**Kick-off: soft gripper for classroom loan kits**

A firm that rents robotics kits to schools wants a three-finger soft pneumatic gripper. Pupils use it to pick up light balls and see how air moves a soft hand. Their present hands come back bent, jammed or with the hose torn off. We expect to make 100 a year.

What it must do:
- Pick up and hold a smooth polythene ball of 55 mm. Rated payload is 20 g.
- Close on the ball in 2 s.
- Work from air at no more than 0.5 bar. The client supplies the air source, which stands apart from the hand; we tell them what it must deliver. No mains power near the pupils.
- Connect to their standard pneumatic hose, 6 mm outside and 4 mm bore, 0.5 m long.
- Fit, open and at rest, in a round case compartment 140 mm across and 30 mm deep. The lid has a hole for the hose.
- Weigh no more than 40 g without the hose run, as it hangs from the hose or from a light teaching arm.

It will be swung by its hose, so the connection must take a 10 N pull with the air on. It will fall from desks, 0.75 m onto a hard floor. It is washed in soapy water after each loan and must not trap dirt. We want 5,000 grips before a hand is replaced. Use is indoors.

Cost aim: 30 euros a hand, labour and a first-year share of tooling included.

We are a general small-series workshop with machining, sheet metal, printing, casting, moulding and assembly. Outside toolmakers, moulders, finishers and the usual component suppliers are available.

## Design

**What 20 g asks of a finger**

The load weighs 0.020 x 9.81 = 0.196 N, so each finger carries 0.065 N. I assume a friction of 0.6 between dry silicone and polythene. Each tip must then press with 0.065 / 0.6 = 0.11 N at the ball's equator.

The other loads are the 10 N pull on the hose, with air at 0.5 bar behind it, and rough handling.

**1. One flat Y, not three fingers on a hub**

Separate fingers on a rigid hub could be replaced singly, but they need three air joints and three fastenings for pupils to pull apart. I make the hand as one Y with a single inlet.

The fingers stand 120 degrees apart and are 16 mm wide. Measured along the middle of the palm layer, the way from the hub's centre to the equator is π/2 x (27.5 + 1 + 1.75) = 47.5 mm. The last chamber lies at 55 mm, which leaves 7.5 mm for the finger to arch off the ball. With a round tip of 8 mm radius the finger ends at 63 mm. The hand spans a 126 mm circle, inside the 140 mm compartment.

**2. Chambers buried in the rubber, not open pleats**

Pleated fingers bend at lower pressure. Ten pleats a finger would leave 27 open gaps to hold dirt after each loan, and they need a closed mould. Buried chambers leave a smooth back and can be cast in an open tray.

The upper layer is 5 mm of Shore 00-30 silicone: 3 mm of chamber under a 2 mm roof. Each finger has ten chambers, 1 mm long and 8 mm across, at a 4 mm pitch from 19 to 55 mm. This leaves 3 mm between chambers and 4 mm at the sides for the bond. A 1 mm channel as high as the chambers feeds them from a 6 mm hub pocket.

Chambers 10 mm across and 3.5 mm high would swell at lower pressure, but I estimate that they hold only 0.17 N, less than the load.

**3. A firm palm makes the fingers curl**

If the palm stretched like the roof, the finger would grow longer instead of bending. Cloth in the palm would stop that, but it must be laid flat by hand in every casting. I cast the palm in Shore A 30 silicone instead, about six times as stiff as the roof and 3.5 mm thick. It needs no extra step.

Two rows of five bumps, 4 mm across and 1 mm high, give each finger its contact points. A 16 mm pad of the same height meets the ball under the hub.

**4. Torque in each finger, and dosing the air**

All three fingers are alike. I take the even arc as five bends, 8 mm apart, the first 21 mm from the centre.
- **Needed:** the equator lies 30.25 mm below the middle of the palm layer and 6.5 mm outside the first bend. The load's downward pull helps the curl. The torque is 0.11 x 30.25 - 0.065 x 6.5 = 2.9 N mm.
- **Given:** about 3.5 N mm of grip with 18 ml of air in the hand, an estimate for nominal rubber, still to be tested. The reserve is 1.2.
- **Reducer and bearings:** none; the rubber flexes and springs back when vented.

The chambers must balloon before the fingers curl, at an estimated 0.3 to 0.46 bar depending on the batch. After that the pressure hardly rises, so a regulator cannot set the curl. The air has to be dosed by volume.

The client therefore needs a 30 ml syringe. Its stroke, 6.3 ml in the hose and 1.2 ml in the hand make 37.5 ml. At 0.5 bar this shrinks to 37.5 x 1.013 / 1.513 = 25.1 ml, which leaves 18.8 ml in the hand. The syringe's end stop also keeps the roof at about half the stretch that tears it.

In a 2 s closing each finger takes 3 ml a second through a 3 mm² channel, or 1 m/s. The channels do not limit the speed.

**5. Holding the hose to soft rubber**

At 0.5 bar the air lifts the 6 mm spigot with 0.05 x 28.3 = 1.4 N, so the joint sees 11.4 N in a pull. A hose glued straight into the 2 mm roof has π x 6 x 2 = 38 mm² of bond. That is 0.30 MPa in very soft rubber, which would stretch and peel away.

Clamping the hub between two discs would squeeze the air channels that leave the pocket, and would put a hard face where the ball touches.

I use a bonded fitting with a 20 mm flange, in PETG, which takes a fall better than brittle PLA. A 0.5 mm recess under it holds silicone adhesive on 173 mm², so the pull gives 0.066 MPa. A dovetail groove keys the adhesive, as silicone holds poorly to PETG. The spigot fits a 5.6 mm inlet, which grips it and keeps adhesive out of the passage.

The flange's rim only rests on the roof, and dirty water would creep under it, so a 1 mm bead of the same adhesive closes that edge. Between two fingers a bare Y reaches only 8 / sin 60° = 9.2 mm from the centre, short of the flange's 10 mm. A round hub, 23 mm across in both layers, carries the rim and the bead all round.

**6. Tooling for 100 a year**

At 30 euros a hand the yearly budget is 3,000 euros. A closed injection tool would take most of it, so every casting comes from an open tray.

**Making**
- **Chamber layer:** soft silicone poured over fishbone cores in an aluminium tray and struck level at the rim. The cores must lie equally deep, so that the roofs match within 0.05 mm and the fingers share the air.
- **Sealing layer:** firm silicone poured into a dimpled aluminium tray. The levelled face is the bond face.
- **Trays:** 2.5% oversize for shrinkage in our hot cure. Nothing is undercut, so the rubber peels out.
- **Fitting:** printed solid in PETG, spigot down on supports, then drilled for passage and socket.
- **Bought:** soft PVC hose 6 x 4, one-part silicone adhesive, primer, solvent cement and a stainless ear clip for the syringe's end of the hose.

The hose runs to the syringe; only its first 30 mm is drawn, without the clip at its far end. There are no cables.

**Assembly and service**
1. Brush a thin film of soft silicone on the sealing layer, lay the chamber layer on it without pressing, and cure.
2. Prime the fitting's recess and the flange's edge, fill the recess with adhesive and strike it level.
3. Push the spigot into the inlet until the rim lies on the roof. Run a bead of adhesive round the flange's edge and smooth it. Cure for a day.
4. Cement the hose into its socket, down to the seat, and let it dry.
5. Inflate under water, then lift 20 g on a 55 mm ball with a gauge in the hose.

A torn hand is replaced whole. A damaged hose can be cut and joined again on a 4 mm barb, with an ear clip on each side of the cut, or pupils could part the joint and let in more air. Close the last clip with the plunger drawn back to 30 ml.

**Check against the brief**

Two changes named below wait for the client, and the model does not have them: a compression fitting in place of the cemented hose socket, and the slotted lid.
- **20 g on a 55 mm ball:** to be tested; calculated reserve 1.2. The hold is nearly all friction, so a wet or dusty load of 20 g may slip; the client must have pupils wipe ball and fingers clean and dry first.
- **2 s closing:** to be tested.
- **0.5 bar:** to be tested on every hand. I estimate 0.39 bar for nominal rubber and 0.48 for the firmest batch.
- **No mains power:** met; the syringe is worked by hand.
- **Hose 6 x 4:** missed for polyurethane and nylon; met only for soft PVC, which the cement needs, with a 6.2 mm socket. The client must name their hose's material before release: for polyurethane or nylon, a compression fitting that only a spanner opens must replace the cemented socket, and its weight, height and hold in the flange have to be worked out.
- **Compartment:** missed until the client slots the lid, as described under the drop. The hand itself fits: it is 126 mm across and 18.5 mm high, or 23.5 mm with the cement band on the hose.
- **40 g:** met. 23.6 cm³ of silicone at 1.1 g/cm³ is 26 g, and the whole is about 30 g.
- **10 N pull:** to be tested; 0.066 MPa on the flange bed and 11.4 / 113 = 0.10 MPa on the hose cement. The soft hub and the bond between its layers carry the pull too. On an arm, clamp the boss in jaws shaped to its taper, to spare the hose joint.
- **0.75 m drop and 5,000 grips:** to be tested. A larger syringe without a stop would overstretch the roof, which could burst close to a pupil. Each hand therefore comes with an ear clip that only pincers open. Before the first loan, the client must close it on the hose over the nozzle of the 30 ml syringe, with the plunger drawn back to 30 ml, as the closed hose takes in no more air; the clip's hold there is to be tested too. They must also agree to slot the lid's hole out to its edge, as the syringe cannot pass through it.
- **Washing:** to be tested. The back is smooth, and the bead of silicone adhesive, on primed PETG, keeps dirty water from creeping under the flange's rim; it adds a little hand work.
- **30 euros:** not costed. Open trays, the printed fitting and a palm without cloth serve it, but materials, bought parts, labour and the trays' share for 100 hands must be added up before release.

design.py (build123d, millimetres) builds the pieces and their assembly, and ends with product, the parts list, where each made piece names the folder of its shop programs. Its other words: bodies: what moves as one, the first standing still; joins: how the copies of a body hold; joints: a tree, each at 0 in the pose drawn; loose: taken away before the rest moves; flexible: thin and springy; order: each copy with the way it comes from, and how far; show: about six seconds of the product at work; stands: false if it is held, hung or bolted down; mounted: what a wall, door or bench holds; tube: a soft hose that may be pinched shut; prop: only held or worked on; in_place: wound, tied or threaded where it sits; limbs: a latch, tab or flap that bends as part of its piece; yearly: how many are made in a year; spec: the ratings, loads, sizes and flows of such a product; drives: what moves each axis; tools: tool points with their payload.

FILE: design.py
"""Three-finger soft pneumatic gripper: two bonded silicone castings, a printed fitting and an air hose."""
from cmath import rect
from math import cos, radians, sin

from build123d import *


# Outline of both layers
FINGERS = 3
FINGER_W = 16
FINGER_L = 55  # from the hub's centre to the centre of the round tip
HUB_D = 23  # it carries the flange and its bead between the fingers too
FIRST_FINGER = 285  # degrees from a layer's own x axis
LAYER_TURN = -15  # in the gripper the first finger points to -y

# Chamber layer: a fishbone of air rooms under a thin roof, in soft silicone of Shore 00-30
CHAMBERS = 10  # in each finger; the last lies at FINGER_L
CHAMBER_PITCH = 4
CHAMBER_L = 1
CHAMBER_W = 8
CHAMBER_H = 3
CHANNEL_W = 1
POCKET_D = 6
ROOF_T = 2
ROOF_MATCH = 0.05  # the most by which the roofs of one hand differ, so that its fingers share the air

# Sealing layer: the strain limiter, six times as stiff as the roof, in silicone of Shore A 30
BASE_T = 3.5
BUMPS = 5  # in each row; the last lies at FINGER_L
BUMP_ROWS = 2
BUMP_PITCH = 10
BUMP_ROW_PITCH = 8
BUMP_D = 4
BUMP_H = 1
PAD_D = 16

# Air tube: standard 6 x 4 pneumatic hose
TUBE_D = 6
TUBE_BORE = 4
TUBE_L = 30  # it runs on to the 30 ml syringe

# Fitting
FLANGE_D = 20
FLANGE_T = 3
BOSS_H = 6
BOSS_FOOT_D = 10
BOSS_TOP_D = 8.5
SOCKET_D = 6.2  # the 6 mm hose, with 0.1 a side for its cement
PASSAGE_D = TUBE_BORE  # through the flange and the spigot
SEAT_ANGLE = 118  # the socket ends in the drill's point
LEAD_IN = 0.3
SPIGOT_D = 6  # it centres the fitting in the roof and keeps adhesive out of the passage
SPIGOT_L = ROOF_T  # it leaves the channels' mouths free
INLET_D = SPIGOT_D - 0.4  # the roof grips the spigot

# Bed of silicone adhesive in a recess under the flange, whose rim stops on the roof; it seals the inlet and keys into a dovetail groove
BED_D = 16
BED_T = 0.5
KEY_D = 11  # the groove's middle
KEY_W = 3  # at its floor
KEY_NECK = 2.2  # its straight mouth leaves blunt lips
KEY_H = 1
KEY_ANGLE = 60  # flanks to floor

# Bead of the same adhesive round the flange, which keeps dirty water from under its rim
BEAD_W = 1  # on the roof and up the flange

# Cement on the hose's foot; it fills the socket and shows above the boss
CEMENT_L = 11

# Casting trays, which are tooling
TRAY_RIM = 2
TRAY_FLOOR = 2

# The ball that is gripped
BALL_D = 55
BALL_WALL = 0.5

CHAMBER_LAYER_T = CHAMBER_H + ROOF_T
CHAMBER_ROW = (CHAMBERS - 1) * CHAMBER_PITCH
BUMP_ROW = (BUMPS - 1) * BUMP_PITCH
FITTING_H = FLANGE_T + BOSS_H
BOND_Z = BALL_D + BUMP_H + BASE_T  # the hub's pad touches the ball
FLANGE_Z = BOND_Z + CHAMBER_LAYER_T
TUBE_Z = FLANGE_Z + FLANGE_T
ON_BASE = (Align.CENTER, Align.CENTER, Align.MIN)


def star(width=FINGER_W):
    """Three round-tipped fingers that meet in a round hub at the origin."""
    with BuildSketch() as outline:
        Circle((HUB_D - FINGER_W + width) / 2)  # it grows with the fingers' width
        with PolarLocations(FINGER_L / 2, FINGERS, FIRST_FINGER):
            SlotCenterToCenter(FINGER_L, width)
    return outline.sketch


def bed_section():
    """The recess and the dovetail over it, upright beside the spigot, with the roof on z = 0."""
    with BuildSketch(Plane.XZ) as section:
        with Locations((SPIGOT_D / 2, 0)):
            Rectangle((BED_D - SPIGOT_D) / 2, BED_T, align=Align.MIN)
        with Locations((KEY_D / 2, BED_T + KEY_H / 2)):
            Trapezoid(KEY_W, KEY_H, KEY_ANGLE, rotation=180)
            Rectangle(KEY_NECK, KEY_H)
    return section.sketch


def make_chamber_layer():
    """The upper casting; its open face, which is bonded, lies on z = 0."""
    with BuildPart() as layer:
        extrude(star(), CHAMBER_LAYER_T)
        with BuildSketch():
            Circle(POCKET_D / 2)  # hub pocket
            with PolarLocations(FINGER_L / 2, FINGERS, FIRST_FINGER):
                Rectangle(FINGER_L, CHANNEL_W)  # channels
            with PolarLocations(FINGER_L - CHAMBER_ROW / 2, FINGERS, FIRST_FINGER):
                with GridLocations(CHAMBER_PITCH, 0, CHAMBERS, 1):
                    Rectangle(CHAMBER_L, CHAMBER_W)  # chambers
        extrude(amount=CHAMBER_H, mode=Mode.SUBTRACT)
        with Locations((0, 0, CHAMBER_LAYER_T)):
            Hole(INLET_D / 2)  # inlet
    return layer.part


def make_sealing_layer():
    """The lower casting; its flat face, which is bonded, lies on z = 0."""
    with BuildPart() as layer:
        extrude(star(), -BASE_T)
        with BuildSketch(Plane.XY.offset(-BASE_T)):
            Circle(PAD_D / 2)  # pad under the hub
            with PolarLocations(FINGER_L - BUMP_ROW / 2, FINGERS, FIRST_FINGER):
                with GridLocations(BUMP_PITCH, BUMP_ROW_PITCH, BUMPS, BUMP_ROWS):
                    Circle(BUMP_D / 2)  # grip bumps
        extrude(amount=-BUMP_H)
    return layer.part


def make_fitting():
    """A flange with a tapered boss above and a spigot below; the hose stops on the seat between socket and passage."""
    with BuildPart() as fitting:
        Cylinder(FLANGE_D / 2, FLANGE_T, align=ON_BASE)
        with Locations((0, 0, -SPIGOT_L)):
            Cylinder(SPIGOT_D / 2, SPIGOT_L, align=ON_BASE)
        with Locations((0, 0, FLANGE_T)):
            Cone(BOSS_FOOT_D / 2, BOSS_TOP_D / 2, BOSS_H, align=ON_BASE)
            CounterSinkHole(PASSAGE_D / 2, SOCKET_D / 2, counter_sink_angle=SEAT_ANGLE)  # passage below, socket above
        nose, *_, top = fitting.faces().filter_by(Plane.XY).sort_by(Axis.Z)
        chamfer(nose.outer_wire().edges() + top.inner_wires().edges(), LEAD_IN)
        revolve(bed_section(), Axis.Z, mode=Mode.SUBTRACT)
    return fitting.part


def make_flange_bed():
    """The adhesive as cured; the roof lies on z = 0."""
    with BuildPart() as bed:
        revolve(bed_section(), Axis.Z)
    return bed.part


def make_flange_bead():
    """The adhesive round the flange's edge, as cured; the roof lies on z = 0."""
    with BuildPart() as bead:
        with BuildSketch(Plane.XZ):
            with Locations((FLANGE_D / 2, 0)):
                Polygon((0, 0), (BEAD_W, 0), (0, BEAD_W), align=None)
        revolve(axis=Axis.Z)
    return bead.part


def make_air_tube():
    with BuildPart() as tube:
        Cylinder(TUBE_D / 2, TUBE_L, align=ON_BASE)
        Hole(TUBE_BORE / 2)
    return tube.part


def make_hose_cement():
    with BuildPart() as cement:
        Cylinder(SOCKET_D / 2, CEMENT_L, align=ON_BASE)
        Hole(TUBE_D / 2)
    return cement.part


def make_ball():
    with BuildPart() as ball:
        Sphere(BALL_D / 2)
        Sphere(BALL_D / 2 - BALL_WALL, mode=Mode.SUBTRACT)
    return ball.part


if __name__ == "__main__":
    assembly = Compound(children=[
        Location((0, 0, BOND_Z), (0, 0, LAYER_TURN)) * make_sealing_layer(),  # Sealing layer-1
        Location((0, 0, BOND_Z), (0, 0, LAYER_TURN)) * make_chamber_layer(),  # Chamber layer-1
        Location((0, 0, FLANGE_Z)) * make_flange_bed(),  # Flange bed-1
        Location((0, 0, FLANGE_Z)) * make_fitting(),  # Fitting-1
        Location((0, 0, FLANGE_Z)) * make_flange_bead(),  # Flange bead-1
        Location((0, 0, TUBE_Z)) * make_air_tube(),  # Air tube-1
        Location((0, 0, TUBE_Z)) * make_hose_cement(),  # Hose cement-1
        Location((0, 0, BALL_D / 2)) * make_ball(),  # Ball-1
    ])

# One pressure curls all three fingers, each in an even arc along its whole row of chambers.
# The arc is given as one bend for each pair of chambers, without the swelling of the roof
LENGTHS = ("root", "inner", "middle", "outer", "tip")  # what lies behind each bend
BENDS = len(LENGTHS)
BEND_PITCH = CHAMBERS * CHAMBER_PITCH / BENDS
FLEX_Z = BOND_Z - BASE_T / 2  # the middle of the sealing layer, which keeps its length within 5%
GRIP_CURL = 124  # degrees at the tip, which then presses on the ball at or below its equator
FULL_CURL = 135  # on the ball at the syringe's end stop; the 165 to 180 of an empty hand are left out
CURL_SECONDS = 2  # with a syringe

# The chambers balloon to several times their cast section, and only then curl the fingers. They do so at 0.3 to 0.46 bar,
# by the batch of rubber, and the tips meet the ball with 11 ml in the hand. The pressure rises little after that, so the air
# is dosed by volume, never by a regulator: a 30 ml syringe on 0.5 m of hose gives the working 18 ml at 26 to 29 ml of its
# stroke, and 22 ml at most at its end stop, where the roof has half the stretch that tears it
RATED_BAR = 0.5  # of supply and seals; 18 ml take 0.39 bar in nominal rubber and 0.48 in the firmest
RATED_TORQUE = 0.0035  # N m of grip a finger at 18 ml, in nominal rubber
PEAK_TORQUE = 0.004  # N m at the syringe's end stop

HEADINGS = {n + 1: FIRST_FINGER + n * 360 / FINGERS for n in range(FINGERS)}
LAYERS = {"palm": "Sealing layer-1", "back": "Chamber layer-1"}


def bend_r(k):
    """How far the k-th bend lies from the hub's centre."""
    return FINGER_L - CHAMBER_ROW / 2 + (k - (BENDS + 1) / 2) * BEND_PITCH


def pole(k):
    """The r and z about which the length behind the k-th bend turns from lying flat to its place in the grip's arc."""
    bend = -radians(GRIP_CURL / BENDS)
    start = bend_r(1) + sum(rect(BEND_PITCH, j * bend) for j in range(1, k))
    turn = rect(1, k * bend)
    centre = (start - bend_r(k) * turn) / (1 - turn)
    return centre.real, FLEX_Z + centre.imag


def on_finger(heading, r, z):
    """The point of the gripper that lies r out along that finger."""
    angle = radians(heading + LAYER_TURN)
    return [r * cos(angle), r * sin(angle), z]


def beyond(heading, r):
    """A box, in the layer's own coordinates, round the part of that finger from r to its tip."""
    far = FINGER_L + FINGER_W
    ways = cos(radians(heading)), sin(radians(heading))
    if heading % 90 == 45:  # this finger enters the box at a corner
        r -= FINGER_W / 4
    spans = [(r * w, far) if w > 0.5 else (-far, r * w) if w < -0.5 else (-far, far) for w in ways]
    return [list(corner) for corner in zip(*spans, (-far, far))]


def finger(n):
    """The lengths of one finger, from its tip inward; none can bend unless its palm and those beyond it go along."""
    heading, lengths = HEADINGS[n], []
    for k in range(BENDS, 0, -1):
        for side, layer in LAYERS.items():
            lengths.append({"name": f"finger {n} {LENGTHS[k - 1]} {side}", "of": layer, "box": beyond(heading, bend_r(k)),
                            "at": on_finger(heading, *pole(k)), "axis": on_finger(heading + 90, 1, 0),
                            "range": [0, FULL_CURL * k / BENDS],
                            "after": {length["name"]: length["range"][1] for length in lengths}})
    return lengths


# A finger is one unbroken rubber and one axis, measured at its tip. Its lengths are listed one by one, each on its own
# pole; they meet when flat and in the grip, and halfway they part by 0.2 mm at the root to 2.2 at the tip
limbs = [length for n in HEADINGS for length in finger(n)]
TIPS = [f"finger {n} tip back" for n in HEADINGS]


def curl(degrees):
    """All three fingers at one pressure, by the angle of their tips."""
    return {limb["name"]: degrees * limb["range"][1] / FULL_CURL for limb in limbs}


product = {
    "name": "Three-finger soft pneumatic gripper",
    "yearly": 100,
    "pieces": {
        # Both layers are milky platinum-cure silicone: the sealing layer Shore A 30, the chamber layer Shore 00-30
        "Sealing layer": {"folder": "sealing_layer", "material": "silicone", "finish": "#d3dde0 silicone"},
        "Chamber layer": {"folder": "chamber_layer", "material": "silicone", "finish": "#d3dde0 silicone", "flexible": True},
        "Fitting": {"folder": "fitting", "material": "PETG", "finish": "black plastic"},
        "Flange bed": {"bought": "one-part silicone adhesive, cured in place", "material": "silicone", "finish": "#d3dde0 silicone"},
        "Flange bead": {"bought": "one-part silicone adhesive, cured in place", "material": "silicone", "finish": "#d3dde0 silicone"},
        "Air tube": {"bought": "soft PVC hose 6 x 4", "material": "PVC", "finish": "clear", "tube": TUBE_D, "flexible": True},
        "Hose cement": {"bought": "orange solvent cement, PVC resin dried in place", "material": "resin", "finish": "#f7941e plastic"},
        "Ball": {"bought": "hollow play ball 55", "material": "LDPE", "finish": "#0a7cf5 plastic", "prop": True}},
    "bodies": {"hub": ["Sealing layer-1", "Chamber layer-1", "Flange bed-1", "Fitting-1", "Flange bead-1", "Air tube-1", "Hose cement-1"],
               "ball": ["Ball-1"]},
    # The ball is no part of the hand: it only lies on the bench under the hub
    "joints": [{"name": "ball", "type": "slide", "on": "hub", "moves": "ball", "at": [0, 0, BALL_D / 2],
                "axis": [0, 0, -1], "range": [0, BALL_D], "loose": True}],
    "joins": [
        ["Chamber layer-1", "Sealing layer-1", "glue"],  # a film of the soft liquid silicone, on the rim and every cross wall
        ["Flange bed-1", "Chamber layer-1", "glue"],
        ["Flange bed-1", "Fitting-1", "glue"],
        ["Flange bead-1", "Chamber layer-1", "glue"],
        ["Flange bead-1", "Fitting-1", "glue"],
        ["Hose cement-1", "Air tube-1", "glue"],
        ["Hose cement-1", "Fitting-1", "glue"]],
    "limbs": limbs,
    # The chambers are the drives, and the rubber is the return spring. There are no wires, boards or sensors:
    # the hose brings air from the syringe, which stands apart and doses, holds and vents it.
    # Each finger is one drive, and all three share one pressure.
    "drives": [{"joint": tip, "by": [LAYERS["back"], tip], "rated": RATED_TORQUE, "peak": PEAK_TORQUE,
                "speed": GRIP_CURL / CURL_SECONDS} for tip in TIPS],
    "tools": [{"on": "Sealing layer-1", "at": [0, 0, BALL_D / 2], "payload_kg": 0.02}],
    "order": [
        {"put": ["Sealing layer-1"]},
        {"put": ["Chamber layer-1"], "from": [0, 0, 1], "travel": 20},
        {"group": "inlet", "steps": [
            {"put": ["Fitting-1"]},
            {"put": ["Flange bed-1"], "in_place": "poured"}]},  # spread in the primed recess and struck level with its rim
        {"put": ["@inlet"], "from": [0, 0, 1], "travel": 20},  # the spigot enters the inlet until the rim lies on the roof
        {"put": ["Flange bead-1"], "in_place": "poured"},  # run round the flange's primed edge and smoothed
        {"group": "hose", "steps": [
            {"put": ["Air tube-1"]},
            {"put": ["Hose cement-1"], "in_place": "poured"}]},  # it is brushed on
        {"put": ["@hose"], "from": [0, 0, 1], "travel": 20},
        {"put": ["Ball-1"], "from": [0, 0, -1], "travel": 20}],  # in use the gripper is lowered onto the ball
    "show": [
        {"move": curl(GRIP_CURL), "seconds": CURL_SECONDS},  # inflate
        {"move": curl(GRIP_CURL), "seconds": 2},  # hold
        {"move": curl(0), "seconds": CURL_SECONDS}],  # vent
    "stands": False,
    "mounted": ["Air tube-1"],  # the gripper hangs by its hose
    "spec": {
        "grams": 30,  # an estimate, without the ball
        # "out" is a finger's last chamber, which is blind: the air leaves again by the hose
        "flows": [{"of": "air", "bar": RATED_BAR, "in": [0, 0, TUBE_Z + TUBE_L - 1],
                   "out": on_finger(heading, FINGER_L, BOND_Z + CHAMBER_H / 2), "bore": CHANNEL_W} for heading in HEADINGS.values()]},
}
